I need an automated cell that codes small electronic parts by laser, puts their lids on and laser-welds them shut. We're a small shop and build each one to order, about ten a year, and the next customer's part will always differ a bit. This part is 23 x 15 x 7 mm. The cases come loose in bulk. The lids come in trays of 426 x 237 mm that stack at 14 mm, and I want room for at least 25 trays. A lid takes up to 150 N to press on. Coding takes 20 s a part and welding 10 s with at least 250 W of laser power, and we have to deliver 900 parts an hour.

The customer gives us 6.5 x 5 m of floor, with service doors able to open inside that. Everything goes in through a door 1.6 m wide and 2.4 m high, on a truck that lifts one tonne. There's one 400 V 32 A three-phase supply, three 230 V 16 A ones, air at 0.6 MPa and fume extraction on a 100 mm hose. The customer also puts up a laser-tight fence with interlocked gates, which we must tie in. Any stop button or gate has to stop the whole cell and the lasers. IEC 60825-1 and ISO 10218 apply. If power or air fails, nothing heavier than 1 kg may drop.

Our own people will look after these for 15 years, so they must be able to change any motor, gearbox or bearing without calling in the maker of a complete machine. Aim for 400,000 euros in parts and work per cell, and keep tooling money low, because ten a year won't pay it back.

## Design

**What 900 parts an hour asks for**

One finished part is due every 4 s. Coding at 20 s needs five markers and welding at 10 s needs 2.5 lasers, before any time for loading. So loading must happen while the lasers work. I carry parts in fours, both in the coding nests and in the weld fixtures.

- **Coding:** six markers, each over a rotary table with two nests. One nest is served while the other is coded. With 1 s to index, 6 x 4 x 3600 / 81 = 1,067 an hour.
- **Welding:** each laser serves two shuttles. A swap takes about 2 s: shutter up 0.5, shuttle 500 mm at 500 mm/s, shutter down 0.5. Three lasers give 3 x 4 x 3600 / 42 = 1,029 an hour.

| Choice | Options | Result |
|---|---|---|
| Welders | two, twin-station | 686 an hour: too few |
| | three, single-station, 10 s to change a fixture | 864 an hour: too few |
| | **three, twin-station** | 1,029 an hour |
| Placing | welders in line with the bench | 2.87 + 3.92 = 6.79 m: too long |
| | straight row across the end | outer stations out of reach (below) |
| | **L round one robot** | 5.88 x 3.97 m |

**One robot for six stations**

The robot's wrist reaches 220 + 700 + √(180² + 880²) = 1,818 mm. At pick height it is 549 mm above the shoulder, which leaves 1,721 mm. The gripper stands 120 mm off the flange axis, so it enters a station with the forearm clear of the divider. In the L the farthest station puts the wrist 1,632 mm out. In a straight row at the same stand-off it would be √(858² + 1,572²) = 1,791 mm.

Our own people must be able to repair every axis, so I build the arms from catalogue servos, reducers and bearings. Three small arms with a 580 mm reach work on the bench.

Gravity loads below are for the worst pose with the rated payload. Link masses are estimates.

| Axis | Needed, N m | Rated, N m |
|---|---|---|
| Robot 1 | inertia only, 91 kg m² beyond the shoulder | 480, so under 5.3 rad/s² |
| Robot 2 | 9.81 x (18 x 0.35 + 15 x 0.74 + 12 x 1.36 + 10 x 1.82) = 509 | 600 |
| Robot 3 | 9.81 x √((12 x 0.64 + 10 x 1.11)² + (37 x 0.18)²) = 195 | 245 |
| Robot 4, 5 | about 24, load 200 mm from the wrist and 120 mm aside; about 7 with this cell's 2.6 kg of gripper and fixture | 51, 26 |
| Robot 6 | 10 x 9.81 x 0.12 = 12 | 30 |
| Small 1 | inertia only, about 2.2 kg m² | 52 |
| Small 2 | 9.81 x (3 x 0.135 + 4 x 0.33 + 2 x 0.53 + 2.5 x 0.69) = 44 | 52 |
| Small 3 | about 18 | 24 |
| Small 4, 5 | about 3, load 100 mm from the wrist | 24, 3.5 |
| Small 6 | 1.2, load 50 mm off centre | 2 |

Robot axis 2 gets 6 x 121 = 726 N m from its motor before losses. The forearm's crossed-roller bearing takes 580 N m of tilt against 9.81 x (12 x 0.49 + 10 x 0.96) = 152.

The elbow motor sits on the shoulder and drives through a belt. At the elbow its 7.1 kg would add 49 N m to axis 2. Three 400 W motors behind the elbow drive the wrist through concentric shafts. The inner 10 mm shaft would whirl near 1,800 rpm over its free 828 mm, and axis 6 turns it at 3,300. A bronze bush halfway along, inside the outer shaft, lifts that to about 4,000, as the outer shaft bends too.

**Keeping the laser in and the fixture still**

Each welder has a 300 W source. The scan head rides on cross and focus axes, on a steel bridge of 100 x 200 x 8 mm tube. The 200 mm height gives 176 mm of flat face, exactly what the two axis pads need. With 350 N at mid-span it bends by about 2 µm.

The hood is 2 mm steel, with light traps behind its doors. Each shutter closes round the body of its shuttle, so a fixture can be changed outside while the other is welded. A source fires only with both shutters shut. Light curtains take the torque off one shuttle while the robot reaches in.

**From loose case to closed lid**

Two bowls feed the coding rows. A picker, a turner and a small arm load each row's tables, and gantries empty them. Parts from one row return through a third bowl and from the other along a track. The third arm lays them in fixtures.

Lids come from two magazines of 15 trays. Keeping the top tray at the rim takes 14 x 14 = 196 mm of the 200 mm elevator stroke; one stack of 25 would need 336.

The press cylinders have a 25 mm bore: 0.6 x 491 x 0.7 = 206 N. The 20 mm press arm sees 206 x 205 / 7,333 = 5.8 MPa.

Ball-screw axes have ample force. The focus axis lifts about 70 N with 1,400 N, and a tray elevator about 60 N with 350 N.

**Made without expensive tooling**

The longest casting run is 30 a year, for small-arm links. That can't pay for dies, so most links are sand-cast, with draft and milled seats; the floor robot's forearm is a steel tube.

| Pieces | Material | Process |
|---|---|---|
| Welder and bench frames, bridge, portals | S235 tube | sawn, welded; bridge pads faced afterwards |
| Hoods, doors, skins | mostly DC01 sheet, 2 mm | laser-cut, folded |
| Welder decks | S235, 15 mm | laser-cut, drilled |
| Bench tops | aluminium 6061-T6, 20 mm | cut, drilled, reamed |
| Main arm links | aluminium A356 | sand-cast, milled |
| Robot base | S235 plate | laser-cut, welded |
| Wrist gears | steel C45 | turned, hobbed |
| Weld fixtures; coding nests | 6061-T6; acetal | milled |
| Feed tracks | stainless 304 | milled |
| Bowls, small-arm and wrist covers | PA12 | printed, so a new part needs no mould |

Aluminium keeps the largest bench top at 129 kg; steel would be 375. Drives, lasers, linear axes, feeder drives, valves and controllers are bought.

**Leads that move**

The robot's harness rises through the hollow slew drive and has a loop beside the lower arm. Loose turns at the wrist give the gripper hose its slack. The fibre and camera lead run in a chain of 100 mm radius. The shuttle's sensor lead rolls between its rails and so passes under the shutter.

**Getting it in and keeping it running**

The bench is three modules, joined on site by six dowelled plates. Most of its equipment goes on afterwards. Welders roll in on casters with their tower lights off, then stand on anchored feet. The welders' bought axes take their second dowel in a slot, because two round holes would not be sure to match the drilled bed.

**Check against the brief**

| Target | Verdict |
|---|---|
| 900 parts an hour | Missed as it stands: the lid path is incomplete and finished parts have no way out (see below). Lasers and markers have the capacity; other handling is to be tested. The third arm has 4 s a part, the robot 16 s a fixture |
| Part and tray sizes, 25 trays | Sizes and room met: pockets 23.4 x 15.4 mm, 30 trays. Emptying them missed (see below) |
| 150 N on the lid | Met: 206 N |
| 250 W laser | Met: 300 W |
| 6.5 x 5 m | Size met: 5.88 x 3.97 m; 4.6 m with the outer welder door open. Doors between neighbours missed (see below) |
| Door 1.6 x 2.4 m | Met: 1.45 m wide, 2.13 m high |
| One-tonne lift | To be weighed; a welder is estimated at 750 kg, the cell at 3.8 t |
| Electrical supplies | Bench met by estimate: 15.5 kW of 22 kVA. Welders not shown: 3.3 kW is 14.3 A at a power factor of 1, but passes 16 A below 3,300 / (230 x 16) = 0.9. Their units' currents must be added up before release |
| Air, fume hose | Air unit set for 0.6 MPa. Each welder's port fits, but nothing joins the three to one hose, and the markers have no extraction; flows to be tested. A manifold must join the three ports, and an intake at each marker, to that hose; it may need a booster fan |
| Stops, gates | Stop buttons, fence socket and safety blocks are linked; the two-channel circuit has yet to be drawn and tested |
| IEC 60825-1, ISO 10218 | To be assessed |
| Nothing over 1 kg drops | Missed as drawn: brakes hold the servo axes, but the shutters need rod locks and the gripper a check valve, which aren't in the model yet. The rest is to be weighed; the heaviest unheld item is then the tray lift's rod with a tray, 0.67 kg plus the lids in it |
| Own repair for 15 years | Replaceable units throughout, but two welder fans are out of reach; the farthest welder servo is 0.91 m in from a door that opens (see below); life to be tested |
| 400,000 euros, low tooling | Not costed: parts and work must be priced before release. Tube, sheet, sand casting and printing keep tooling low; a new part needs new pockets, tracks and bowls, but no moulds |

**Open points and weak spots**

- Doors between neighbouring welders can't open, so each of those two is serviced from one side. The middle one's cross axis is turned end for end, which puts its motor 650 - 490 = 160 mm in from there; the other way round it would be 1.1 m in, too far to change. The farthest servo is then a shuttle's, 650 + 260 = 910 mm in; changing it from there has to be tried before release. But each of the two has its fan behind the electrics plate, whose far screws are 650 + 520 = 1,170 mm in, too far to change the fan unless the doors between them can open. Room for a 0.62 m door would take 4.6 + 0.62 = 5.2 m of the 5 m, so may our service people unbolt the outer welder and roll it 0.9 m aside instead, to 3.97 + 0.9 = 4.87 m?
- The lid carrier has a fixed reach across the tray, so it takes lids from only two of the 16 grooves. It needs a second axis.
- Nothing empties the welded fixtures or takes finished parts out of the cell. That calls for an unloader and an outfeed, which aren't laid out yet.
- No planned move brings coded cases to the tray shuttle, and nothing carries lidded parts from it to the press lines, about 0.5 m away, or takes emptied trays out of the cell. A transfer must link the third arm, the tray shuttle and the press lines within 16 s a fixture, and the tray picker needs a stack for empties, cleared when lids are refilled, and a longer slide to reach it, as no tray fits between the magazines; both have yet to be laid out.
- The markers stand open on the bench and rely on the customer's fence. The customer has still to confirm that it withstands their beams.
- Parts from the third bowl lose their order, so their codes must be read again. The third arm needs a code reader for this, which has to be added.
- Most of the arms' motors can overload their reducers: robot axis 5 would get 1.27 x 50 / 28 x 50 = 113 N m steadily, against 26 rated, and robot axis 3 would get 6 x 81 = 486, against 245. So the controllers limit the torque at these joints, mean and peak: 600 and 1,500 N m on robot axis 2, 245 and 612 on axis 3, 51 and 140 on axis 4, 26 and 70 on axis 5, 30 and 60 on axis 6, 52 and 113 on small axes 1 and 2, 24 and 54 on small axes 3 and 4, and 3.5 and 8.3 on small axis 5.

I haven't put the changes that are still open into the model that follows. I can't release it without the lid carrier's second axis, the transfer, the longer tray slide, the stack for empties, the unloader and outfeed, the rod locks and check valve, the code reader and the fume manifold with its marker intakes, or before the checks and pricing named above are done and the question about the doors is answered.

design.py (build123d, millimetres) builds the pieces and their assembly, and ends with product, the parts list, where each made piece names the folder of its shop programs. Part 1 of 7:

FILE: design.py
"""Laser coding and welding cell: three twin-station welders, a floor robot, and a feeding, coding and assembly bench."""

import math
from collections import defaultdict, namedtuple
from contextlib import contextmanager, nullcontext

from build123d import *


def ring(circle_d, count, start=0, u=0, v=0):
    turns = [math.radians(start + 360 * k / count) for k in range(count)]
    return [(u + circle_d / 2 * math.cos(t), v + circle_d / 2 * math.sin(t)) for t in turns]


def grid(us, vs):
    return [(u, v) for u in us for v in vs]


def both(size, middle=0):
    return (middle - size, middle + size)


# ---------------------------------------------------------------- shop standards
SHEET, BEND_RADIUS, DRAFT, LEAD_IN, SHAFT_FLAT, OVERHEAD, TRAVEL = 2, 1, 1.5, 0.5, 0.5, 400, 100
PITCH = {3: 0.5, 4: 0.7, 5: 0.8, 6: 1, 8: 1.25, 10: 1.5, 12: 1.75, 16: 2}
CLEARANCE = {3: 3.4, 4: 4.5, 5: 5.5, 6: 6.6, 8: 9, 10: 11, 12: 13.5, 16: 18}
COUNTERBORE = {3: 6.5, 4: 8, 5: 10, 6: 11, 8: 15, 10: 18}
SPOT_FACE = 1  # depth, under a screw's head on a cast face
LENGTHS = {  # the screws that the shop stocks
    "Cap": {3: (10,), 4: (12, 16), 5: (16, 20), 6: (16, 20), 8: (25,), 10: (30,)},
    "Button": {4: (10,), 5: (10,)},
    "Flat": {4: (20,), 5: (18,), 6: (20, 30), 8: (25, 55)},
}
HEADS = {  # across, high, key
    "Cap": {3: (5.5, 3, 2.5), 4: (7, 4, 3), 5: (8.5, 5, 4), 6: (10, 6, 5), 8: (13, 8, 6), 10: (16, 10, 8), 12: (18, 12, 10), 16: (24, 16, 14)},  # ISO 4762
    "Button": {3: (5.7, 1.65, 2), 4: (7.6, 2.2, 2.5), 5: (9.5, 2.75, 3), 6: (10.5, 3.3, 4)},  # ISO 7380
    "Flat": {4: (8.96, 0, 2.5), 5: (11.2, 0, 3), 6: (13.44, 0, 4), 8: (17.92, 0, 5)},  # ISO 10642
    "Set": {4: (4, 0, 2)},  # ISO 4026
}
RIVET_NUTS = {4: (6, 8), 6: (9, 11), 8: (11, 13)}  # across, long; flush, and drawn without the bulge behind the wall
DOWELS = {4: 10, 6: 16, 8: 20}  # ISO 2338 m6: across, long
SLOT_ROOM, SLOT_FROM = 1, 250  # room each way in a dowel's or screw's slot; the span from which an axis has its far screws in slots
KEYS = {14: (5, 3, 6, 20), 22: (6, 3.5, 10, 35)}  # DIN 6885 A, by shaft: width, depth in the shaft, and its ends from the motor's flange
THIN_WALLS = dict.fromkeys(("Hood roof", "Hood front", "Console", "Door frame", "Welder rear skin", "End rear skin"), SHEET) | {"Wing floor": 4} | dict.fromkeys((
    "Welder cross rail", "Knee roof", "Welder floor", "Back plate", "Right partition", "Left partition",
    "Main x rail", "End x rail", "Wing x rail", "Main floor", "End floor", "Service tray", "Frame bar", "Gantry arm"), 3)  # a screw that is thicker than the wall gets a rivet nut
PANEL_STEM, PRESS, SLIP, PILOT_PLAY = 14, 0.02, 0.03, 0.15  # thread of a panel fitting; interference; play of a hub, and of a milled pilot over 90 across

# ---------------------------------------------------------------- motors, reducers and bearings
Servo = namedtuple("Servo", "name frame length pilot circle screw screws flange shaft shaft_length")
SERVO_40_SHORT = Servo("Servo 50 W", 40, 70, 30, 46, 4, 2, 4, 8, 20)
SERVO_40 = Servo("Servo 100 W", 40, 84, 30, 46, 4, 2, 4, 8, 20)
SERVO_60_SHORT = Servo("Servo 200 W", 60, 92, 50, 70, 5, 2, 6, 14, 24)
SERVO_60 = Servo("Servo 400 W", 60, 125, 50, 70, 5, 4, 6, 14, 30)
SERVO_110 = Servo("Servo 1800 W", 110, 150, 95, 130, 8, 4, 12, 22, 50)
SERVO_130 = Servo("Servo 2000 W", 130, 185, 110, 145, 8, 4, 12, 22, 50)

# Along z from the back of the flange: the rear body ends at -back, the output face is at length. shaft: of the input, stub: how far it stands out.
Gear = namedtuple("Gear", "name flange thick rear back body length output circle screw screws out_circle out_screw out_screws shaft stub hollow dowel", defaults=(0,))
GEAR_11 = Gear("Strain wave 11", 58, 4, 38, 4, 40, 14, 28, 49, 3, 4, 18, 3, 4, 8, 11, 0)
GEAR_17 = Gear("Strain wave 17", 79, 5, 58, 5, 58, 22, 46, 71, 4, 6, 32, 4, 4, 8, 0, 0, 4)
GEAR_TILT = Gear("Tilt reducer", 84, 5, 60, 5, 62, 20, 44, 73, 4, 6, 26, 5, 4, 10, 12, 0, 4)
GEAR_20 = Gear("Strain wave 20", 104, 6, 84, 5, 84, 26, 62, 94, 4, 6, 46, 5, 6, 14, 0, 0, 6)
GEAR_32 = Gear("Strain wave 32", 142, 10, 114, 18, 118, 32, 100, 131, 5, 12, 78, 5, 8, 34, 0, 26, 6)
GEAR_ELBOW = Gear("Cycloid 25", 140, 10, 104, 28, 112, 33, 94, 126, 6, 8, 70, 8, 6, 14, 75, 0, 8)
GEAR_TABLE = Gear("Rotary table", 205, 11, 84, 10, 150, 112, 124, 180, 6, 4, 100, 8, 2, 14, 0, 0)
GEAR_SHOULDER = Gear("Cycloid 60", 205, 14, 168, 56, 160, 50, 130, 187, 8, 12, 96, 10, 8, 22, 0, 0, 8)
BEARINGS = {"6000": (10, 26, 8), "6805": (25, 37, 7), "6820": (100, 125, 13)}  # bore, outside, width
RUNNING = 0.1  # between the fixed and the moving part of a bought unit
Pulley = namedtuple("Pulley", "name d width bore")
PULLEY_ARM, PULLEY_WRIST, PULLEY_ELBOW = Pulley("Pulley 8", 20, 9, 8), Pulley("Pulley 10", 32, 10, 10), Pulley("Pulley 14", 50, 24, 14)
BELT_THICK = 1.5
# An eccentric tensioner, drawn at mid throw: where it stands along and across its belt, its roller and hub, and its screw, throw from the middle.
Idler = namedtuple("Idler", "along across d hub throw screw")
HOSE, EARTH = "#3c8cdc rubber", "#8cc81e rubber"

# ---------------------------------------------------------------- linear axes and air cylinders
# A slide lies along x from its idle end, on z = 0. axis: height of the screw; table: length of the carriage; holes: its load screws; foot: from its head to the last foot screws.
Slide = namedtuple("Slide", "name width height axis stroke table servo lead screw bolt holes newtons foot", defaults=(25,))
SLIDE_END, SLIDE_HEAD, SLIDE_FOOT, SLIDE_TABLE = 20, 60, 8, 14
SHUTTLE = Slide("Shuttle axis", 170, 75, 34, 500, 130, SERVO_60, 10, 16, 6, grid(both(45), both(50)), 700)
CROSS_SLIDE = SHUTTLE._replace(name="Cross axis", stroke=800, lead=20, newtons=350)
LONG_SLIDE = Slide("Long axis", 90, 62, 32, 900, 100, SERVO_60, 20, 16, 5, grid(both(35), both(30)), 350)
SHORT_SLIDE = LONG_SLIDE._replace(name="Short axis", stroke=500, lead=10, newtons=700)
FOCUS_SLIDE = LONG_SLIDE._replace(name="Focus axis", stroke=100, lead=5, newtons=1400)
LIFT_SLIDE = Slide("Lift axis", 70, 44, 22, 200, 70, SERVO_40, 5, 12, 4, grid(both(25), both(12)), 350, 80)
# A guided cylinder lies on z = 0 and pushes its plate along x; its nose is at x = 0.
Air = namedtuple("Air", "name bore stroke width thick bolt feet sunk", defaults=(0,))
AIR_PLATE, AIR_DEAD, AIR_BAR = 12, 45, 0.6
AIR_SHUTTER, AIR_TRAY = Air("Shutter cylinder", 20, 200, 84, 36, 5, 36, 24), Air("Tray cylinder", 25, 125, 90, 42, 5, 36, 30)
AIR_PUSH, AIR_MINI = Air("Push cylinder", 16, 60, 64, 32, 4, 25, 23), Air("Mini cylinder", 10, 30, 44, 22, 3, 17, 17)
# A slide on two guide rods lies along x from 0, on z = 0. It is a rodless cylinder, or has a motor of that length behind its first end.
Rodless = namedtuple("Rodless", "name bore stroke width height table bolt motor", defaults=(0,))
RODLESS_END = 25
PICK_RATING = (90, 180, 400)  # 0.2 N m on a lead of 12: N rated and peak, mm a second
RODLESS_TRAY, RODLESS_PICK = Rodless("Tray slide", 50, 1000, 150, 100, 135, 8), Rodless("Pick slide", 16, 320, 64, 36, 90, 4, 75)

# ---------------------------------------------------------------- small arm
ARM_SHOULDER, ARM_UPPER, ARM_RISE, ARM_FORE, ARM_FLANGE = 290, 270, 70, 302, 72  # from axis to axis
ARM_SPANS = ((-165, 165), (-110, 110), (-110, 70), (-160, 160), (-120, 120), (-400, 400))
ARM_RATINGS = ((52, 113, 270), (52, 113, 202), (24, 54, 270), (24, 54, 324), (3.5, 8.3, 324), (2, 4.5, 324))  # N m rated and peak, degrees a second
ARM_FOOT, ARM_FOOT_THICK, ARM_FOOT_HOLES, ARM_FOOT_DOWELS = 180, 12, grid(both(72), both(72)), ((80, 50), (-50, -80))
ARM_BASE_TOP, ARM_BASE_REAR, ARM_PANEL_Z, ARM_PANEL_THICK = 150, -229, 64, 4
ARM_SWING_TOP, ARM_BARREL, ARM_CHEEK = 192, 68, 60
ARM_SWING_WELL = 187  # floor of the well for the turret's screws
ARM_SIDE_IN, ARM_SIDE_FLOOR, ARM_SIDE_OUT, ARM_WIDE = 67, 74, 90, 107
ARM_SIDE_RADII, ARM_BRIDGE = (66, 48), 145
ARM_COVER_HOLES = grid(both(46), (78,)) + grid(both(37), (222,))
ARM_ELBOW_HALF, ARM_ELBOW_FRONT = 52, 120
ARM_FORK_GAP, ARM_FORK_OUT, ARM_TILT_HALF, ARM_TILT_FRONT, ARM_MOTOR_X = 28, 38, 27, 36, 217
ARM_WRIST_COVER_HOLES, ARM_BELT_Y = grid((266,), both(27)), 46
ARM_MOTOR_HOLES, ARM_TAKE_UP, ARM_MOTOR_ROOM = grid(both(35), (0,)), 1.5, 58  # the wrist motor slides in slots to tension its belt
ARM_SOCKETS = grid(both(18), both(19))
ARM_CABLE_HOLE, ARM_HOSE_HOLE, ARM_HATCH, ARM_LEAD = (-61, 0), (-54, -29), (58, ARM_RISE), (-30, 135)
ISO_FLANGE_31 = ring(31.5, 4, 45)  # ISO 9409-1-31.5-4-M5

# ---------------------------------------------------------------- floor robot
ROBOT_OUT, ROBOT_SHOULDER, ROBOT_LOWER, ROBOT_RISE, ROBOT_FORE, ROBOT_FLANGE = 220, 600, 700, 180, 880, 100  # from axis to axis
ROBOT_SPANS = ((-180, 180), (-105, 155), (-100, 90), (-200, 200), (-120, 120), (-455, 455))  # axes 3 and 5 end where their links meet
ROBOT_RATINGS = ((480, 1400, 197), (600, 1500, 190), (245, 612, 210), (51, 140, 400), (26, 70, 400), (30, 60, 620))  # N m rated and peak, degrees a second
BASE_X, BASE_HALF, BASE_WALL, BASE_PLATE, BASE_TOP = (-195, 280), 200, 12, 20, 330
BASE_LID_HOLES = grid((-170, -85, 0, 85, 245), both(BASE_HALF - BASE_WALL / 2))
BOX_X, BOX_Z, BOX_SIZE, BOX_DEEP = -40, 205, 200, 80
POWER_AT, POWER_HOLES = (-40, 85), grid(both(65), both(16))  # the motors' plug in the rear wall, size 24B
SLEW_MOTOR_X, SLEW_MOTOR_Z, SLEW_MOTOR_FACE, SLEW_TOP, SLEW_D, SLEW_HOLES = 185, 212, -160, 345, 280, ring(336, 16, 11.25)
TURRET_FLOOR, TURRET_WELL, TURRET_GAP, TURRET_OUT, HUB_HALF = 370, 360, 88, 118, 84
BEAM_HALF, BEAM_WALL, HEAD_HALF, BEAM_COVER_HOLES = 62, 9, 55, grid(both(34), (165,)) + grid(both(28), (410,))
SHOULDER_MOTOR_Y, BELT_Y, IDLER, IDLER_HIGH = 188, -47, Idler(140, 11, 40, 30, 8, 8), 31  # the belt in the lower arm
HATCH_STARTS, IDLER_WAY_IN = (260, 190), 200  # up the lower arm, under its covers
KEYWAY_END = 40  # depth of the keyway in the pulley shaft
LUG_Y, LUG_THICK, LUG_HOLES, LUG_DOWELS = 86, 20, grid((-42, -22, -2), both(30, ROBOT_RISE)), grid((-36, 8), (ROBOT_RISE,))
ELBOW_REAR, ELBOW_FRONT, BULKHEAD_X, MOTOR_PLATE = -80, 118, -44, 12
MODULE, PINION_TEETH, WHEEL_TEETH, BACKLASH, FACE, HUB = 1, 28, 50, 0.1, 5, 6  # the gears behind the elbow
GEAR_CENTRES = MODULE * (PINION_TEETH + WHEEL_TEETH) / 2
WRIST_MOTORS = {4: (35, -40), 5: (145, -65.5), 6: (270, -77)}  # axis: where its motor stands round the forearm, and where its wheel begins
PINION_START, SHAFT_SUPPORT_X = ELBOW_REAR - MOTOR_PLATE + 3, 340
FOREARM_START, FOREARM_END, FOREARM_FLANGE = ELBOW_FRONT + GEAR_32.length, 650, 12
MITRE_X, WRIST_BELT_Y, WRIST_IDLER, WRIST_IDLER_HIGH = 760, 63.5, Idler(60, 12, 22, 16, 2.5, 4), 20  # the bevel gears and belts in the wrist
FORK_GAP, FORK_OUT, TILT_HALF, TILT_FRONT = 38, 52, 37, 45
WRIST_COVER_HOLES = grid((821,), both(37))
ROBOT_FLANGE_HOLES, GRIPPER_HOLES, JAW_TRAVEL = ring(50, 8, 22.5), grid(both(43), both(17)), 12  # the gripper
GRIPPER_OFFSET = 120  # it reaches into a station with the forearm clear of the divider
GRIPPER_HOSE_TURN = 70  # radius of its hose's loose turns round axis 6
ROBOT_POSE = (-129, -50, 53, 0, 80, 55)

# ---------------------------------------------------------------- doors and electrics
Door = namedtuple("Door", "name width height lock handle")  # lock, handle: from the free edge
DOOR_GAP, DOOR_DEEP, DOOR_PIVOT, DOOR_SWING, HANDLE_HOLE, LOCK_HOLE, BARB = 3, 18, (7, 0, -8), 95, (34, 100), 19, 0.4
UPPER_DOOR, VENT_DOOR, SERVICE_DOOR = Door("Upper door", 620, 990, 31, 81), Door("Vent door", 520, 564, 32, 81), Door("Service door", 275, 564, 32, 78)
BENCH_DOOR = Door("Bench door", 715, 534, 0, 42)
ACCESS_DOOR = Door("Access door", 520, 440, 32, 81)
CAM_Z, CAM_REACH, CAM_THICK, KEEPER = -20, 45, 3, (12, -26, 12)  # the cam of a lock, behind the door's flange; the keeper's width and ends
TRAP_DEEP, TRAP_OUT, TRAP_LAP, TRAP_NOTCH = 30, (24, 42, 20), (48, 16), (48, 30)  # the frame behind an upper door: beyond hinge, lock and ends; over hinge and flanges; round the lock
FAN_HOLES = grid(both(101), both(101))
VENT_COLUMNS, VENT_ROWS, VENT_PITCH, VENT_SLOT = (133, 327), 19, 25, (122, 11)
Cabinet = namedtuple("Cabinet", "length width height bolt sockets")  # a boxed unit on two foot tabs
SERVO_DRIVE, CONTROLLER, SUPPLY, SAFETY = Cabinet(260, 240, 190, 6, 5), Cabinet(110, 260, 90, 4, 10), Cabinet(125, 85, 125, 4, 2), Cabinet(110, 135, 115, 4, 7)
LASER_SOURCE, COMPUTER, ROBOT_CONTROL, VALVES = Cabinet(480, 440, 177, 6, 4), Cabinet(300, 230, 110, 6, 4), Cabinet(440, 450, 260, 6, 4), Cabinet(110, 260, 70, 4, 12)
GAS_VALVE, VACUUM, FEEDER_CONTROL = Cabinet(60, 75, 60, 4, 3), Cabinet(110, 300, 70, 4, 14), Cabinet(160, 300, 120, 6, 9)
TAB, SOCKET_HIGH, BOARD, BOARD_HOLES, STANDOFF = 3, 8, (100, 70, 1.6), grid(both(45), both(30)), 10
BOARD_SUPPLY, BOARD_INPUT, BOARD_OUTPUTS = (-35, -27), (32, 27), grid((-15, 0, 15, 30), (-27,))  # screw terminals

# ---------------------------------------------------------------- laser welder: x across, y from the front edge, z from the floor
WELDER_HALF, WELDER_DEEP, WELDER_LOW, DECK, DECK_THICK, ROOF = 650, 1330, 100, 800, 15, 2030
TUBE, TUBE_WALL, FOOT_THICK = 50, 3, 16
FRAME_TOP, POST_X = DECK - DECK_THICK, WELDER_HALF - SHEET - TUBE / 2
KNEE_HALF, KNEE_TOP, KNEE_DEEP = 487, 598, 355
POST_YS = (SHEET + TUBE / 2, KNEE_DEEP + SHEET + TUBE / 2, WELDER_DEEP - SHEET - TUBE / 2)
FLOOR_Z, LOWER_DOOR_Z, VENT_HINGE_Y, SERVICE_HINGE_Y = WELDER_LOW + FOOT_THICK, 450, 426, 1259
FLOOR_LIFT, FOOT_INSET = 5, 13
BUTTON_X, BUTTON_Z, BUTTON_DEEP, DRAWER_HALF, DRAWER_Z = (255, 595), (635, 733), 25, 235, (659, 721)
BUTTON_XS, START_PITCH = (408, 472, 548), 48
GLAND_AT, WELDER_FAN_AT = (-579, 230), (-390, 300)
HOOD_Y, CONSOLE_Y, CONSOLE_LOW, CONSOLE_KNEE, MOUTH_HALF, UPPER_DOOR_Z = 460, 360, 1217, 1935, 485, 1350
HOOD_MIDDLE = (HOOD_Y + WELDER_DEEP) / 2
MONITOR, MONITOR_AT, TOUCH, TOUCH_AT = (380, 305), (-197, 1529), (190, 150), (295, 1533)
TOWER_AT, PORT_AT, PORT_D, GAS_AT, LINK_AT = (560, 548), (-527, 1212), 102, (0, 1240), (-150, 1080)
STATION_X, SHUTTLE_Y, SHUTTER_Y, SHUTTER_EDGE = 260, 120, 509, 20
JAMB = (25, 45)  # the tube that closes the hood round and between the shutters
WELD_Y = SHUTTLE_Y + SLIDE_END + SHUTTLE.table / 2 + SHUTTLE.stroke
GAS_TIP, GAS_STAND, FUME_TIP, FUME_STAND = (20, 130), 108, (50, 190), 165  # nozzles: from the station's middle, and above the deck
CLEAT, CLEAT_XS = (40, 30, 20), (570, 400)  # blocks on the deck for the hood's front and rear screws
PARTITION_X, PARTITION_Y, PARTITION_HIGH, PARTITION_LIP, PARTITION_THICK, DIVIDER_THICK = 642, 30, 412, 30, 3, 5
CURTAIN, CURTAIN_LONG, CURTAIN_TAB, CURTAIN_LEADS = 25, 290, 7.5, ((585, 85), (11, 105))
START_PLATES, READY_PLATES = grid(both(465), (101,)), grid(both(56), (62,))
BRIDGE_X, BRIDGE_Y, BRIDGE_POST, BRIDGE_LOW, BRIDGE_HIGH, BRIDGE_FOOT = 530, 1010, 100, 1300, 200, 15
BRIDGE_PAD, BRIDGE_PAD_WIDE, BRIDGE_PAD_OUT, HEAD_CHAIN, HEAD_CHAIN_X = 10, 40, 68, (240, 60, 34, 240), -35
HEAD_OFFSET, NEST_THICK, SENSOR_AT = 35, 12, (85, 57)
SENSOR_LEAD, SENSOR_LOOP = 5, 58  # the sensors' lead, and the radius of its rolling loop between a shuttle's rails
FIXTURE, FIXTURE_PINS, FIXTURE_GROOVES = (100, 210, 20), grid((0,), both(92)), 58

# ---------------------------------------------------------------- bench: x along its front, y back; stations from the top face
BENCH, TOP_THICK, BENCH_LOW, BENCH_TUBE, BENCH_FOOT = 750, 20, 110, 40, 100
BENCH_JOINT, BENCH_END, BENCH_BACK, WING_X, WING_BACK = 1520, 2560, 1430, 720, 2300
MODULES = {"Main": (0, BENCH_JOINT, 0, BENCH_BACK), "End": (BENCH_JOINT, BENCH_END, 0, WING_BACK), "Wing": (WING_X, BENCH_JOINT, BENCH_BACK, WING_BACK)}
TIES = (("Main", "End", BENCH_JOINT, 500), ("Main", "End", BENCH_JOINT, 1340), ("Wing", "End", BENCH_JOINT, 1520), ("Wing", "End", BENCH_JOINT, 1790),
        ("Main", "Wing", 1060, BENCH_BACK), ("Main", "Wing", 1350, BENCH_BACK))  # dowelled plates across the joints of the tops
OPENING = (BENCH_LOW + BENCH_TUBE, BENCH - TOP_THICK - BENCH_TUBE)
TIE_THICK, TIE_HOLES = 16, (48, 42)  # the same plates are the feet of the gantry posts
LEAD_HOLE, TABLE_LEAD, FLOOR_LEADS, TRUNK = 32, 78, grid((2430,), (1480, 1540, 1600, 1660, 1420)), 560  # cable ways, and the height at which leads cross the bench
ROBOT_CONTROLS_AT, DRIVES_AT, VALVES_AT = grid((420, 1080), (400, 1000)), grid((1800, 2250), (900, 1300)) + [(1800, 1650)], grid((2320,), (450, 1750))
SAFETY_AT, SUPPLY_AT, CONTROLLER_AT, VACUUM_AT, FEEDER_CONTROL_AT = (1720, 450), (1920, 450), (2120, 450), (2025, 1100), (2080, 1750)
ACCESS_HINGES, FAN_Z = (-820, 550), 440  # doors and a fan on the far sides
STOP_Z, STOPS_AT, SWITCH_AT, FENCE_AT = 630, {"Main": -410, "End": 430, "Wing": 300}, (330, 630), (430, 250)  # stop buttons, main switch and the fence's socket, from the middle of their skins
MIDDLE = 720  # the two rows are mirrored about this y
TABLE_XS = (622, 947, 1272)
PLATFORM_X, PLATFORM_OUT, PLATE, PLATFORM_POST = (510, 1396), (235, 455), 10, 140
DISC_D, DISC_THICK, NEST_OUT, NEST, MARKER_OUT = 242, 12, 62, (136, 48, 14), 70
MARKER_HOLES = grid(both(86), both(44))  # two screws and two dowels
GANTRY_X, GANTRY_OUT, GANTRY_LOW, GANTRY_HIGH, GANTRY_THICK, GANTRY_POSTS, GANTRY_START = (430, 1565), 300, 735, 120, 15, (785, 1110), 520
POST_TUBE, POST_ARM, POST_OUT = (80, 60, 4), (80, 40, 3), 70
LIFT_LOW, PICKER_DROP = 700, 450
CHAIN, CHAIN_PITCH, CHAIN_X, CHAIN_OUT, CHAIN_APART, TOW_THICK = (1130, 60, 34, 120), 45, 406, 210, 39, 3
CHAIN_END = (26, 8)  # length and web of the bracket on a chain's last link
GANTRY_POSES = {-1: 32, 1: 58}
SHELF_X, SHELF_HALF, GUSSET_YS, GUSSET_THICK, SHELF_BACK = (-300, 145), 358, (468, 720, 972), 15, 35
BOWL_X, BOWL_OUT, THIRD_BOWL, BOWL_D, BOWL_HIGH, STAND, STAND_THICK, STAND_POST = -156, 157, (1557, 269), 264, 75, 252, 8, 66
BOWL_DRIVE, TRACK_OUT, TRACK_X, TRACK_Z, FEEDER_X, FEEDER_POST = 113, 118, (80, 319), 250, 205, 110
PART, PART_PITCH, POCKET = (23, 15, 7), 26, (23.4, 15.4, 2.5)  # what the cell works on, with corners of radius 3, and its pockets
POCKETS_AT = [PART_PITCH * (k - 1.5) for k in range(4)]
CUP_D = 10
RETURN_AT, RETURN_END, PICK_OFFSET, PART_Z = (1495, 1225), 453, (90, 54.5), 421.5  # the track from the rear gantry, and the hand-over to the turners
ESCAPE_AT, ESCAPE_POST, FLIP_AT, FLIP_HIGH = (238, 275), 290, (250, 562), 396
TURNER_TRAVEL, STOPPER_TRAVEL, STOPPER_BACK = 3, 5, 12
WALL_X, WALL_HIGH, WALL_THICK, FOOT = (-240, 238), 438, 15, 12
CARRIER_X, CARRIER_YS, CARRIER_HIGH = 1485, (600, 760), 173
CARRIER_POCKETS, CARRIER_NEST = (120, 60), 36  # from the carriage to the pocket, which faces its track at the end of the stroke
FRAME_X, FRAME_Y, FRAME_HIGH, FRAME_BARS = (1810, 2460), (1370, 1730), 585, (2020, 2270)
HANGER_YS, HANGER_ENDS, HANGER_START, HANGER_MOTOR_X = (1490, 1620), (2045, 2530), 1790, 1760
PRESS_XS, UPRIGHT_Y, UPRIGHT, BACKSTAY, UPRIGHT_THICK, PRESS_ARM_Z = (1962, 2349), 2090, (215, 548), (170, 440), 35, 485
PUNCH_OFFSET, TRANSFER_START = 47, 2045  # each punch hangs beside its arm, over its transfer axis
TRANSFER_XS = [x - PUNCH_OFFSET for x in PRESS_XS]
MAGAZINE, MAGAZINE_Y, MAGAZINES, MAGAZINE_WALL, MAGAZINE_END = (440, 260, 340), 1865, ((268, 406), (1030, 475)), 10, 93
TRAYS, TRAY_THICK, TRAY_TOP, PLATFORM_THICK = 15, 14, 336, 6  # the trays lie flat, and the elevator keeps the top one at the rim
ELEVATOR_X, ELEVATOR_TOP, ELEVATOR_ANGLE = -44, 310, (100, 10, 60)
SIDE_CARRIER_AT, SIDE_REACH, SIDE_LOW, SIDE_HIGH = (1690, 2240), 263, 70, 175
TRAY_SLIDE_AT, TRAY_BASE, PICKER_REACH, PICKER_HIGH, PICKER_RIB = (265, 2305), 20, 305, 216, 45
ANGLE = (80, 200, 12, 90)
SAME_SHAPE = {"White bowl base": "Bowl base", "White bowl plate": "Bowl plate", "Blue upright": "Upright", "Pink backstay": "Backstay", "Blue press arm": "Press arm"}
ARMS = {  # place, heading, pose
    "arm A": ((815, 113), 90, (5, 25, -25, 0, 80, 0)),
    "arm B": ((2299, 632), 63, (-16, 25, -27, 0, 30, 0)),
    "arm C": ((815, 1327), -90, (-5, 25, -25, 0, 80, 0)),
}

# ---------------------------------------------------------------- the cell
ROBOT_AT, ROBOT_TURN = (3447, 1366), -40
WELDER_CORNER = (4220, 2200)  # where the fronts of the two rows meet
WELDER_GAP = 12  # room for the door handles between neighbours

# ---------------------------------------------------------------- sketches and features

CUT, KEEP = Mode.SUBTRACT, Mode.INTERSECT
PLANES = {"X": Plane.YZ, "Y": Plane.XZ, "Z": Plane.XY}
WAYS = {sign + axis: way * Vector(*(axis == a for a in "XYZ")) for axis in "XYZ" for sign, way in (("+", 1), ("-", -1))}
BUILT = {}  # each piece's builder, with the stages that its programs work from


def point(axis, level, u=0, v=0):
    """The point at a level along an axis; u and v are its other two coordinates, in their order."""
    return Vector({"X": (level, u, v), "Y": (u, level, v), "Z": (u, v, level)}[axis[-1]])


def facing(way, x=0, y=0, z=0, along=None):
    """A place whose z points the given way, and whose x points along."""
    return Location(Plane((x, y, z), x_dir=WAYS[along or ("+Y" if way[1] == "X" else "+X")], z_dir=WAYS[way]))


def circle(d, u=0, v=0):
    return Face(Wire.make_circle(d / 2, Plane((u, v, 0))))


def polygon(*corners):
    """A face through corners (u, v) or (u, v, radius)."""
    face = Face(Wire.make_polygon([c[:2] for c in corners]))
    for c in corners:
        if len(c) > 2 and c[2]:
            face = face.fillet_2d(c[2], [face.vertices().sort_by_distance(c[:2])[0]])
    return face


def rect(u0, u1, v0, v1, radius=0):
    return polygon((u0, v0, radius), (u1, v0, radius), (u1, v1, radius), (u0, v1, radius))


def square(width, radius=0):
    return rect(*both(width / 2), *both(width / 2), radius)


def hull(*circles):
    """The face that a band round circles (u, v, radius), listed anticlockwise, encloses; a negative radius presses on it from outside."""
    rim = lambda c, t: Vector(c[0] + c[2] * math.cos(t), c[1] + c[2] * math.sin(t))
    pairs = list(zip(circles, circles[1:] + circles[:1]))
    normals = [math.atan2(b[1] - a[1], b[0] - a[0]) - math.acos((a[2] - b[2]) / math.dist(a[:2], b[:2])) for a, b in pairs]
    edges = []
    for (a, b), before, after in zip(pairs, normals[-1:] + normals, normals):
        middle = before + ((after - before) % math.tau - math.tau * (a[2] < 0)) / 2
        edges += [Edge.make_three_point_arc(rim(a, before), rim(a, middle), rim(a, after)), Edge.make_line(rim(a, after), rim(b, after))]
    return Face(Wire(edges))


def prism(sketch, start, end, axis="Z", mode=Mode.ADD, draft=0, edge=0):
    """Extrudes a sketch along an axis; edge rounds the rim of the far end."""
    way = WAYS[("+" if end > start else "-") + axis]
    face = (PLANES[axis] * sketch).translate(point(axis, start))
    face = face if face.normal_at().dot(way) > 0 else -face
    solid = extrude(face, amount=abs(end - start), dir=way, taper=draft, mode=Mode.PRIVATE).solid()
    if edge:
        solid = solid.fillet(edge, solid.faces().sort_by(Axis((0, 0, 0), way))[-1].edges())
    add(solid, mode=mode)


def block(x0, x1, y0, y1, z0, z1, mode=Mode.ADD, radius=0):
    prism(rect(x0, x1, y0, y1, radius), z0, z1, mode=mode)


def rod(d, start, end, axis="Z", u=0, v=0, mode=Mode.ADD):
    prism(circle(d, u, v), start, end, axis, mode)


def turned(profile, axis="Z", u=0, v=0, mode=Mode.ADD):
    """Revolves corners (radius, level) or (radius, level, blend) about an axis."""
    solid = revolve(Plane.XZ * polygon(*profile), Axis.Z, mode=Mode.PRIVATE)
    add(facing("+" + axis, *point(axis, 0, u, v)) * solid, mode=mode)


def stepped(outside, inside=(), axis="Z", lead=LEAD_IN):
    """A turned piece from steps (diameter, from, to), with a lead-in on every edge that stands out."""
    corners = [(d / 2, z) for d, a, b in outside for z in (a, b)]
    corners += [(d / 2, z) for d, a, b in reversed(inside or [(0, outside[0][1], outside[-1][2])]) for z in (b, a)]
    profile = []
    for a, b, c in zip(corners[-1:] + corners, corners, corners[1:] + corners[:1]):
        before, here, after = Vector(a), Vector(b), Vector(c)
        proud = (here - before).cross(after - here).Z > 0 and b[0] > 0 and min((here - before).length, (after - here).length) > 2 * lead
        profile += [tuple(here + (p - here).normalized() * lead)[:2] for p in (before, after)] if proud and lead else [b]
    turned(profile, axis)


def drafted(sketch, half, edge=0, draft=DRAFT):
    """A cast body, parted at y = 0."""
    for side in both(half):
        prism(sketch, 0, side, "Y", draft=draft, edge=edge)


def draft_ends(sketch, half):
    """Trims what is built so far to a sketch, with draft from the parting at y = 0."""
    with BuildPart(mode=Mode.PRIVATE) as wedge:
        drafted(sketch, half)
    add(wedge.part, mode=KEEP)


def core_print(d, start, end, axis, u=0, v=0):
    """A round core print that lies in the parting, with draft on its ends."""
    tip = math.copysign(d / 30, end - start)
    turned([(0, start - tip), (d / 2, start), (d / 2, end), (0, end + tip)], axis, u, v)


def casting(part, core=None):
    """What is built so far is the pattern; the core leaves the casting, which seat() then machines."""
    part.pattern, part.core, part.seats = part.part, core, []
    if core:
        add(core, mode=CUT)
    part.casting = part.part


def seat(part, way, level, d, u=0, v=0, island=0, mouth=None):
    """A round face, bore or spigot milled from one side down to a level, with a lead-in at its mouth."""
    place = facing(way, *point(way, level, u, v))
    rise = None if mouth is None else abs(mouth - level)
    outer, inner = [(d / 2, 0), (d / 2, OVERHEAD)], [(island / 2, OVERHEAD), (island / 2, 0)]
    if rise and island:
        inner = [(island / 2 - LEAD_IN, OVERHEAD), (island / 2 - LEAD_IN, rise), (island / 2, rise - LEAD_IN), (island / 2, 0)]
    elif rise:
        outer = [(d / 2, 0), (d / 2, rise - LEAD_IN), (d / 2 + LEAD_IN, rise), (d / 2 + LEAD_IN, OVERHEAD)]
    add(place * revolve(Plane.XZ * polygon(*outer, *inner), Axis.Z, mode=Mode.PRIVATE), mode=CUT)
    part.seats.append((way, place.position, d, island, rise))


def folded(line, start, end, axis, thickness=SHEET):
    """A bent strip whose outer face follows the corners of line; the metal lies to the left of it."""
    line, radius = [Vector(p) for p in line], thickness + BEND_RADIUS * thickness
    lefts = [Vector(0, 0, 1).cross(b - a).normalized() for a, b in zip(line, line[1:])]
    outer, inner = [], []
    for p, a, b in zip(line, lefts[:1] + lefts, lefts + lefts[-1:]):
        q, turn = p + (a + b) * (thickness / (1 + a.dot(b))), a.cross(b).Z
        radii = (0, 0) if abs(turn) < 1e-6 else (radius, radius - thickness)[:: 1 if turn > 0 else -1]
        outer.append((p.X, p.Y, radii[0]))
        inner.append((q.X, q.Y, radii[1]))
    prism(polygon(*outer, *inner[::-1]), start, end, axis)


def box_section(width, height, wall, length):
    """Hollow section along z, from 0."""
    prism(rect(*both(width / 2), *both(height / 2), 1.5 * wall), 0, length)
    prism(rect(*both(width / 2 - wall), *both(height / 2 - wall), 0.5 * wall), 0, length, mode=CUT)


def flatted(d, start, end, axis="Z", mode=Mode.ADD):
    """A shaft or bore with a driving flat on its +u side."""
    prism(circle(d).intersect(rect(-d, d / 2 - SHAFT_FLAT, -d, d)).faces()[0], start, end, axis, mode)


# ---------------------------------------------------------------- hole series

# A plain hole: sink and sunk are the diameter and depth of the head's recess. A tapped hole has a pitch: sunk is its drilled depth, thread its length in metal.
# A slot has the direction in which it is long.
Bore = namedtuple("Bore", "at way d depth pitch sink sunk reamed slot thread", defaults=(0,))
HOLES = defaultdict(dict)  # piece: its screw holes, entered where the screws are placed


def slot_mouth(hole):
    return Plane(hole.at, x_dir=hole.slot, z_dir=hole.way) * hull(*[(u, 0, hole.d / 2) for u in both(SLOT_ROOM)])


def screw_holes(part, piece):
    """Cuts the clearance and tapped holes of every screw that passes through or ends in the piece."""
    part.blank, part.holes, tools = part.part, [], []
    for hole in HOLES[piece].values():
        r, profile = hole.d / 2, []
        if hole.slot:
            tools.append(Solid.extrude(slot_mouth(hole), hole.way * hole.depth))
            part.holes.append(hole)
            continue
        if hole.pitch or hole.reamed:
            beside = hole.at + Plane(hole.at, z_dir=hole.way).x_dir * (r / 2)
            walls = sorted((p - hole.at).dot(hole.way) for p, n in part.blank.find_intersection_points(Axis(beside, hole.way)) if n.dot(hole.way) > 0)
            wall = next((w for w in walls if w > 0.3), math.inf)
        if hole.reamed and wall < hole.depth + 0.3 * hole.d + 2:
            hole = hole._replace(depth=round(wall + 1.5, 1))
        if hole.pitch:
            through = wall < hole.depth + 2 * hole.pitch + 0.3 * hole.d + 1.5
            depth = round(wall + 3 * hole.pitch, 1) if through else hole.depth
            hole = hole._replace(depth=depth, sunk=depth + 2 * hole.pitch, thread=min(depth, wall))
            profile = [(r, 0), (r, depth), (r - hole.pitch / 2, depth), (r - hole.pitch / 2, hole.sunk)]
        elif hole.reamed:
            profile = [(r, 0), (r, hole.depth + 0.5), (0, hole.depth + 0.5 + 0.6 * r)]
        elif hole.sunk:
            profile = [(hole.sink / 2, -hole.sunk), (hole.sink / 2, 0), (r, 0), (r, hole.depth)]
        else:
            profile = [(hole.sink / 2, 0), (r, hole.sink / 2 - r), (r, hole.depth)] if hole.sink else [(r, 0), (r, hole.depth)]
        sketch = Plane.XZ * polygon(*dict.fromkeys([(0, profile[0][1]), *profile, (0, profile[-1][1])]))
        tools.append(Location(Plane(hole.at, z_dir=hole.way)) * Solid.revolve(sketch, 360, Axis.Z))
        part.holes.append(hole)
    if tools:
        add(tools, mode=CUT)
    BUILT[piece] = part


def threads(piece):
    """The tapped holes of a bought unit."""
    return [{"male": False, "d": h.d, "pitch": h.pitch, "from": listed(h.at), "to": listed(h.at + h.way * h.thread)} for h in BUILT[piece].holes if h.pitch]


def stud(d, length, pitch=None):
    """The thread of a bought part that screws in along its own -z."""
    return [{"male": True, "d": d, "pitch": pitch or PITCH[d], "from": [0, 0, 0], "to": [0, 0, -length]}]


def tapped(d, start, end, pitch=None):
    """The thread of a bought nut."""
    return [{"male": False, "d": d, "pitch": pitch or PITCH[d], "from": [0, 0, start], "to": [0, 0, end]}]


def make_screw(kind, d, length):
    head, high, key = HEADS[kind][d]
    shank = [(0, -length), (0.4 * d, -length), (d / 2, 0.1 * d - length)]
    tops = {"Cap": [(d / 2, 0), (head / 2, 0), (head / 2, 0.9 * high), (0.45 * head, high), (0, high)],
            "Button": [(d / 2, 0), (head / 2, 0), (head / 2, 0.15 * high), (0.45 * head, 0.4 * high), (0.2 * head, high), (0, high)],
            "Flat": [(d / 2, (d - head) / 2), (head / 2, 0), (0, 0)], "Set": [(d / 2, 0), (0, 0)]}
    with BuildPart() as part:
        turned(shank + tops[kind])
        prism(polygon(*ring(key / math.cos(math.pi / 6), 6)), high, high - 0.45 * d, mode=CUT)
    return part.part


def make_dowel(d):
    with BuildPart() as part:
        stepped([(d, 0, DOWELS[d])], lead=d / 10)
    return part.part


def key_bar(shaft, mode=Mode.ADD):
    """A parallel key, or its seat, on the -x side of a motor's shaft."""
    width, deep, start, end = KEYS[shaft]
    prism(hull((0, start + width / 2, width / 2), (0, end - width / 2, width / 2)), deep - shaft / 2, deep - shaft / 2 - width, "X", mode)


def make_key(shaft):
    with BuildPart() as part:
        key_bar(shaft)
    return part.part


def keyway(part, shaft, start, end):
    """The broached way in a hub for that key."""
    width, deep = KEYS[shaft][:2]
    part.keyway = width, shaft / 2 - deep + width + 0.3, start, end
    block(-part.keyway[1], 0, *both(width / 2), start, end, CUT)


# ---------------------------------------------------------------- placing pieces

Copy = namedtuple("Copy", "name piece place")
HERE = Location()
PLACED, BODIES = defaultdict(list), defaultdict(list, frame=[])
ORDER, JOINS, JOINTS, COUPLES, DRIVES, TOOLS, CABLES, MOUNTED, STOPS = [], [], [], [], [], [], [], [], []
OPEN_GROUPS, STEP_OF = [ORDER], {}
PLUGS = {}  # each drive or unit: the last stretch of the lead or hose that reaches it


def listed(vector):
    return [round(v, 5) + 0.0 for v in vector]


def copies(piece, part):
    return [place * part for place in PLACED[piece]]


def join(how, first, *others):
    JOINS.extend([first.name, other.name, how] for other in others)


def cable(d, *stretches, finish="black rubber"):
    CABLES.append({"d": d, "finish": finish, "through": [spot for stretch in stretches for spot in stretch]})


@contextmanager
def next_to(copy, after):
    """What is placed inside goes into the order just before, or just after, the step that brings a copy."""
    steps, step = STEP_OF[copy.name]
    OPEN_GROUPS.append([])
    yield
    at = next(k for k, other in enumerate(steps) if other is step) + after
    steps[at:at] = OPEN_GROUPS.pop()


def leaving(plug):
    """The last stretch of a lead, turned round to be the first of the next."""
    return [[body, at, listed(-Vector(way))] for body, at, way in reversed(plug)]

class Site:
    """A coordinate system on one body, in which pieces, screws, joints and cables are placed in the order of assembly."""

    def __init__(self, frame=HERE, body="frame"):
        self.frame, self.body = frame, body

    def at(self, place, body=None):
        return Site(self.frame * place, body or self.body)

    def spot(self, *at):
        return (self.frame * Pos(*at)).position

    def way(self, way):
        return self.spot(*(WAYS[way] if isinstance(way, str) else way)) - self.frame.position

    def step(self, names, way, travel):
        if isinstance(way, list):
            OPEN_GROUPS[-1].append({"put": names, "path": [listed(self.way(move)) for move in way]})
        else:
            OPEN_GROUPS[-1].append({"put": names, "from": listed(self.way(way)), "travel": travel})

    def put(self, piece, place=HERE, way="+Z", travel=TRAVEL):
        """One copy, brought in from a way or along a list of moves; with no way it comes with the copy before it."""
        PLACED[piece].append(self.frame * place)
        copy = Copy(f"{piece}-{len(PLACED[piece])}", piece, self.frame * place)
        BODIES[self.body].append(copy.name)
        if way == "threaded":
            OPEN_GROUPS[-1].append({"put": [copy.name], "in_place": way})
        elif way:
            self.step([copy.name], way, travel)
        else:
            OPEN_GROUPS[-1][-1]["put"].append(copy.name)
        STEP_OF[copy.name] = OPEN_GROUPS[-1], OPEN_GROUPS[-1][-1]
        return copy

    def weld(self, piece, place, way, *others, travel=TRAVEL):
        copy = self.put(piece, place, way, travel)
        join("weld", copy, *others)
        return copy

    def bolt(self, piece, place, under, d, points, grip, travel=TRAVEL, then=None, **how):
        """A piece set down along its own z, and screwed through its foot at points of its own."""
        own = self.at(place)
        copy = own.put(piece, way=[(0, 0, travel), then] if then else "+Z", travel=travel)
        own.screw(d, copy, under, "+Z", grip, points, grip, then=then, **how)
        return copy

    @contextmanager
    def aside(self, name, way="+Z", travel=TRAVEL):
        """What is placed inside is built on its own first, and then brought in as one."""
        OPEN_GROUPS.append([])
        yield
        steps = OPEN_GROUPS.pop()
        OPEN_GROUPS[-1].append({"group": name, "steps": steps})
        self.step(["@" + name], way, travel)
        STEP_OF.update({copy: (OPEN_GROUPS[-1], OPEN_GROUPS[-1][-1]) for copy, (among, _) in STEP_OF.items() if among is steps})

    def hole(self, copy, way, level, at, d, depth, pitch=0, sink=0, sunk=0, reamed=False, toward=None):
        """Enters a hole in the series of a copy's piece; it is drilled from the side that way names. toward: the place that it points at, if it is a slot."""
        own = Site(copy.place.inverse() * self.frame)
        mouth = own.spot(*point(way, level, *at))
        slot = toward and (own.spot(*point(way, level, *toward)) - mouth).normalized()
        hole = Bore(mouth, -own.way(way), d, depth, pitch, sink, sunk, reamed, slot)
        series, key = HOLES[SAME_SHAPE.get(copy.piece, copy.piece)], (*(round(v, 1) + 0.0 for v in (*hole.at, *hole.way)), d)
        series[key] = max(series.get(key, hole), hole, key=lambda one: one.depth)

    def screw(self, d, top, under, way, level, points, grip, kind="Cap", bite=None, sunk=0, singly=False, then=None):
        """Screws whose heads bear at a level and face a way: through grip mm of top, into under. then: the move, or moves, by which they reach their line."""
        length = min(LENGTHS[kind][d], key=lambda n: abs(n - grip - (bite or 1.6 * d) - 0.1))
        head, inward = HEADS[kind][d][0], -1 if way[0] == "+" else 1
        sink = head + 0.2 if kind == "Flat" else COUNTERBORE[d] if sunk else 0
        path = [tuple(WAYS[way] * (length + sunk + 2)), *(then if isinstance(then, list) else [then])] if then else way
        thin = THIN_WALLS.get(under.piece, d) < d
        if thin:
            with next_to(top, after=False):
                self.rivet_nuts(d, under, way, level + inward * grip, points, then)
        for k, at in enumerate(points):
            for copy in top if isinstance(top, list) else [top]:
                self.hole(copy, way, level, at, CLEARANCE[d], grip, sink=sink, sunk=sunk)
            if not thin:
                self.hole(under, way, level + inward * grip, at, d, length - grip + 2 * PITCH[d], PITCH[d])
            self.put(f"{kind} screw M{d}x{length}", facing(way, *point(way, level, *at)), path if singly or not k else None, length + sunk + 10)

    def dowel(self, d, top, under, way, level, points, grip, driven=False, slotted=False):
        """Dowels across the joint face at a level, tight in under and a slip fit in grip mm of top. They go in before top, or are driven through it.
        slotted: top takes the last in a slot that points at the first, or a single one in a slot that points at the pilot's axis, so that their distance may stray."""
        half, outward = DOWELS[d] / 2, 1 if way[0] == "+" else -1
        datum = points[0] if len(points) > 1 else (0, 0)
        with nullcontext() if driven else next_to(top, after=False):
            for k, at in enumerate(points):
                self.hole(top, way, level + outward * grip, at, d + PRESS, grip, reamed=True, toward=datum if slotted and at == points[-1] else None)
                self.hole(under, way, level, at, d, half + 1, reamed=True)
                pin = self.put(f"Dowel {d}x{DOWELS[d]}", facing(way, *point(way, level - outward * half, *at)), None if k else way, half + 5 + grip * driven)
                join("press", pin, under)

    def rivet_nuts(self, d, wall, way, level, points, then=None):
        across, length = RIVET_NUTS[d]
        for k, at in enumerate(points):
            self.hole(wall, way, level, at, across, THIN_WALLS[wall.piece])
            path = [tuple(WAYS[way] * (length + 2)), then] if then else way
            join("crimp", self.put(f"Rivet nut M{d}", facing(way, *point(way, level, *at)), None if k else path, length + 10), wall)

    def grommet(self, piece, d, wall, way, level, at, depth=None):
        """depth: of the hole that is drilled for it; none where it sits in a bore."""
        if depth:
            self.hole(wall, way, level, at, d, depth)
        with next_to(wall, after=True):
            join("press", self.put(piece, facing(way, *point(way, level, *at)), way, 30), wall)

    def through_panel(self, piece, d, panel, way, level, points, thickness, travel=PANEL_STEM + 2):
        """Bought fittings in plain holes, each drawn tight by a ring nut behind the panel."""
        back, inward = ("-" if way[0] == "+" else "+") + way[1], -1 if way[0] == "+" else 1
        for at in points:
            self.hole(panel, way, level, at, d + 0.4, thickness)
            self.put(piece, facing(way, *point(way, level, *at)), way, PANEL_STEM + 10)
            self.put(f"Ring nut M{d}", facing(back, *point(way, level + inward * thickness, *at)), back, travel)

    def set_screw(self, d, length, hub, way, level, at, wall):
        """A set screw through the wall of a hub, down onto the flat of a shaft at a level."""
        outward = 1 if way[0] == "+" else -1
        self.hole(hub, way, level + outward * wall, at, d, wall, PITCH[d])
        self.put(f"Set screw M{d}x{length}", facing(way, *point(way, level + outward * length, *at)), way, wall + 5)

    def screw_in(self, piece, under, way, level, points, d, length, turn=0):
        """Bought parts with a thread of their own, screwed into tapped holes."""
        for at in points:
            if THIN_WALLS.get(under.piece, d) < d:
                self.rivet_nuts(d, under, way, level, [at])
            else:
                self.hole(under, way, level, at, d, length + 2 * PITCH[d], PITCH[d])
            copy = self.put(piece, facing(way, *point(way, level, *at)) * Rot(0, 0, turn), way, length + 10)
        return copy

    def joint(self, name, kind, way, span=None, pose=0, place=HERE, **more):
        """A hinge or slide at a place on this body, drawn at pose within its span; gives the site of the body that it moves."""
        base = self.at(place)
        JOINTS.append({"name": name, "type": kind, "on": self.body, "moves": name, "at": listed(base.frame.position), "axis": listed(base.way(way)), **more})
        if span:
            JOINTS[-1]["range"] = [span[0] - pose, span[1] - pose]
        move = WAYS[way] * pose
        return base.at(Rot(*move) if kind == "hinge" else Pos(move), name)

    def run(self, *spots):
        """Points that a cable passes on this body, each with its heading: (x, y, z, way)."""
        return [[self.body, listed(self.spot(*s[:3])), listed(self.way(s[3]).normalized())] for s in spots]


def drive(moved, by, rated, peak, speed, **more):
    DRIVES.append({"joint": moved.body, "by": [c.name for c in by], "rated": rated, "peak": peak, "speed": speed, **more})


def geared(follower, driver, ratio, first, second, **more):
    COUPLES.append({"follows": follower.body, "drive": driver.body, "between": [first.name, second.name], **({"ratio": ratio} if ratio else {}), **more})


# ---------------------------------------------------------------- motors, reducers and bearings


def stator(s):
    """Servo housing with its brake and encoder; the flange is at z = 0 and the shaft points up."""
    half, notch = s.frame / 2, s.circle / 2 * math.sqrt(0.5) - HEADS["Cap"][s.screw][0] / 2 - 1
    prism(square(s.frame, s.frame / 10), -s.flange, 0)
    block(-half, half, -notch, notch, -s.length, -s.flange, radius=2)
    block(-notch, notch, -half, half, -s.length, -s.flange, radius=2)
    block(*both(s.frame / 8), half, 1.2 * half, -0.9 * s.length, -0.6 * s.length)  # keyed power and encoder socket
    rod(s.pilot - RUNNING, 0, 2.5)
    rod(half, -0.6 * s.length, -s.flange, mode=CUT)
    rod(s.shaft + RUNNING, -0.9 * s.length, 3, mode=CUT)


def rotor(s):
    rod(s.shaft, -0.9 * s.length + 1, 4)
    rod(s.frame / 2 - 1, -0.6 * s.length + RUNNING, -s.flange - RUNNING)
    flatted(s.shaft, 4, s.shaft_length)


def gear_split(g):
    """Where the input ends and the output begins, and the input's diameter."""
    return g.length - 2.2 * g.out_screw - 2, g.shaft + (g.output - g.shaft) / 3


def gear_case(g, servo=None):
    split, wave = gear_split(g)
    stepped([(g.rear - 0.02, -g.back, 0), (g.flange, 0, g.thick), (g.body - 0.02, g.thick, g.length - 3)],
            [(wave + RUNNING, -g.back, split - RUNNING), (g.output + RUNNING, split - RUNNING, g.length - 3)])
    if servo:
        rod(servo.pilot, -g.back, 3 - g.back, mode=CUT)


def gear_output(g):
    split = gear_split(g)[0]
    stepped([(g.output - 0.02, split, g.length)], [(g.hollow or g.shaft + 1, split, g.length)])


def gear_input(g):
    split, wave = gear_split(g)
    rod(wave, 3 - g.back, split - 0.5)
    if g.stub:
        flatted(g.shaft, -g.back - g.stub, 3 - g.back)
    elif g.hollow:
        rod(g.shaft, -g.back, split, mode=CUT)
    else:
        rod(g.shaft, -g.back, 4 - g.back, mode=CUT)
        flatted(g.shaft, 4 - g.back, split, mode=CUT)


def bearing_ring(size, outer):
    bore, outside, width = BEARINGS[size]
    race = bore + 0.32 * (outside - bore)
    stepped([(outside if outer else race, 0, width)], [(race + RUNNING if outer else bore, 0, width)], lead=0.3)


def pulley(p):
    stepped([(p.d + 4, 0, 1), (p.d, 1, p.width - 1), (p.d + 4, p.width - 1, p.width)], lead=0)
    flatted(p.bore + SLIP, 0, p.width, mode=CUT)


def belt(p, centres, *idlers):
    """A toothed belt on two like pulleys that stand along x; idlers press on its back. Its teeth aren't drawn"""
    for out, inset, mode in ((BELT_THICK, 1.5, Mode.ADD), (0, 0, CUT)):
        prism(hull((0, 0, p.d / 2 + out), (centres, 0, p.d / 2 + out), *[(i.along, i.across, out - BELT_THICK - i.d / 2) for i in idlers]), inset, p.width - inset, mode=mode)


def make_servo_50_w_stator():
    with BuildPart() as part:
        stator(SERVO_40_SHORT)
        screw_holes(part, "Servo 50 W stator")
    return part.part


def make_servo_50_w_rotor():
    with BuildPart() as part:
        rotor(SERVO_40_SHORT)
        screw_holes(part, "Servo 50 W rotor")
    return part.part


def make_servo_100_w_stator():
    with BuildPart() as part:
        stator(SERVO_40)
        screw_holes(part, "Servo 100 W stator")
    return part.part


def make_servo_100_w_rotor():
    with BuildPart() as part:
        rotor(SERVO_40)
        screw_holes(part, "Servo 100 W rotor")
    return part.part


def make_servo_200_w_stator():
    with BuildPart() as part:
        stator(SERVO_60_SHORT)
        screw_holes(part, "Servo 200 W stator")
    return part.part


def make_servo_200_w_rotor():
    with BuildPart() as part:
        rotor(SERVO_60_SHORT)
        screw_holes(part, "Servo 200 W rotor")
    return part.part


def make_servo_400_w_stator():
    with BuildPart() as part:
        stator(SERVO_60)
        screw_holes(part, "Servo 400 W stator")
    return part.part


def make_servo_400_w_rotor():
    with BuildPart() as part:
        rotor(SERVO_60)
        key_bar(SERVO_60.shaft, CUT)
        screw_holes(part, "Servo 400 W rotor")
    return part.part


def make_servo_1800_w_stator():
    with BuildPart() as part:
        stator(SERVO_110)
        screw_holes(part, "Servo 1800 W stator")
    return part.part


def make_servo_1800_w_rotor():
    with BuildPart() as part:
        rotor(SERVO_110)
        key_bar(SERVO_110.shaft, CUT)
        screw_holes(part, "Servo 1800 W rotor")
    return part.part


def make_servo_2000_w_stator():
    with BuildPart() as part:
        stator(SERVO_130)
        screw_holes(part, "Servo 2000 W stator")
    return part.part


def make_servo_2000_w_rotor():
    with BuildPart() as part:
        rotor(SERVO_130)
        screw_holes(part, "Servo 2000 W rotor")
    return part.part


def make_strain_wave_11_case():
    with BuildPart() as part:
        gear_case(GEAR_11)
        screw_holes(part, "Strain wave 11 case")
    return part.part


def make_strain_wave_11_output():
    with BuildPart() as part:
        gear_output(GEAR_11)
        screw_holes(part, "Strain wave 11 output")
    return part.part


def make_strain_wave_11_input():
    with BuildPart() as part:
        gear_input(GEAR_11)
        screw_holes(part, "Strain wave 11 input")
    return part.part


def make_strain_wave_17_case():
    with BuildPart() as part:
        gear_case(GEAR_17, SERVO_40)
        screw_holes(part, "Strain wave 17 case")
    return part.part


def make_strain_wave_17_output():
    with BuildPart() as part:
        gear_output(GEAR_17)
        screw_holes(part, "Strain wave 17 output")
    return part.part


def make_strain_wave_17_input():
    with BuildPart() as part:
        gear_input(GEAR_17)
        screw_holes(part, "Strain wave 17 input")
    return part.part


def make_tilt_reducer_case():
    with BuildPart() as part:
        gear_case(GEAR_TILT)
        screw_holes(part, "Tilt reducer case")
    return part.part


def make_tilt_reducer_output():
    with BuildPart() as part:
        gear_output(GEAR_TILT)
        screw_holes(part, "Tilt reducer output")
    return part.part


def make_tilt_reducer_input():
    with BuildPart() as part:
        gear_input(GEAR_TILT)
        screw_holes(part, "Tilt reducer input")
    return part.part


def make_strain_wave_20_case():
    with BuildPart() as part:
        gear_case(GEAR_20, SERVO_60_SHORT)
        screw_holes(part, "Strain wave 20 case")
    return part.part


def make_strain_wave_20_output():
    with BuildPart() as part:
        gear_output(GEAR_20)
        screw_holes(part, "Strain wave 20 output")
    return part.part


def make_strain_wave_20_input():
    with BuildPart() as part:
        gear_input(GEAR_20)
        screw_holes(part, "Strain wave 20 input")
    return part.part


def make_strain_wave_32_case():
    with BuildPart() as part:
        gear_case(GEAR_32)
        screw_holes(part, "Strain wave 32 case")
    return part.part


def make_strain_wave_32_output():
    with BuildPart() as part:
        gear_output(GEAR_32)
        screw_holes(part, "Strain wave 32 output")
    return part.part


def make_strain_wave_32_input():
    with BuildPart() as part:
        gear_input(GEAR_32)
        screw_holes(part, "Strain wave 32 input")
    return part.part


def make_cycloid_25_case():
    with BuildPart() as part:
        gear_case(GEAR_ELBOW)
        screw_holes(part, "Cycloid 25 case")
    return part.part


def make_cycloid_25_output():
    with BuildPart() as part:
        gear_output(GEAR_ELBOW)
        screw_holes(part, "Cycloid 25 output")
    return part.part


def make_cycloid_25_input():
    with BuildPart() as part:
        gear_input(GEAR_ELBOW)
        screw_holes(part, "Cycloid 25 input")
    return part.part


def make_rotary_table_case():
    with BuildPart() as part:
        gear_case(GEAR_TABLE, SERVO_60_SHORT)
        screw_holes(part, "Rotary table case")
    return part.part


def make_rotary_table_output():
    with BuildPart() as part:
        gear_output(GEAR_TABLE)
        screw_holes(part, "Rotary table output")
    return part.part


def make_rotary_table_input():
    with BuildPart() as part:
        gear_input(GEAR_TABLE)
        screw_holes(part, "Rotary table input")
    return part.part


def make_cycloid_60_case():
    with BuildPart() as part:
        gear_case(GEAR_SHOULDER, SERVO_110)
        screw_holes(part, "Cycloid 60 case")
    return part.part


def make_cycloid_60_output():
    with BuildPart() as part:
        gear_output(GEAR_SHOULDER)
        screw_holes(part, "Cycloid 60 output")
    return part.part


def make_cycloid_60_input():
    with BuildPart() as part:
        gear_input(GEAR_SHOULDER)
        screw_holes(part, "Cycloid 60 input")
    return part.part


def make_bearing_6000_inner():
    with BuildPart() as part:
        bearing_ring("6000", outer=False)
        screw_holes(part, "Bearing 6000 inner")
    return part.part


def make_bearing_6000_outer():
    with BuildPart() as part:
        bearing_ring("6000", outer=True)
        screw_holes(part, "Bearing 6000 outer")
    return part.part


def make_bearing_6805_inner():
    with BuildPart() as part:
        bearing_ring("6805", outer=False)
        screw_holes(part, "Bearing 6805 inner")
    return part.part


def make_bearing_6805_outer():
    with BuildPart() as part:
        bearing_ring("6805", outer=True)
        screw_holes(part, "Bearing 6805 outer")
    return part.part


def make_bearing_6820_inner():
    with BuildPart() as part:
        bearing_ring("6820", outer=False)
        screw_holes(part, "Bearing 6820 inner")
    return part.part


def make_bearing_6820_outer():
    with BuildPart() as part:
        bearing_ring("6820", outer=True)
        screw_holes(part, "Bearing 6820 outer")
    return part.part


def make_pulley_8():
    with BuildPart() as part:
        pulley(PULLEY_ARM)
        screw_holes(part, "Pulley 8")
    return part.part


def make_pulley_10():
    with BuildPart() as part:
        pulley(PULLEY_WRIST)
        screw_holes(part, "Pulley 10")
    return part.part


def make_pulley_14():
    with BuildPart() as part:
        pulley(PULLEY_ELBOW)
        screw_holes(part, "Pulley 14")
    return part.part
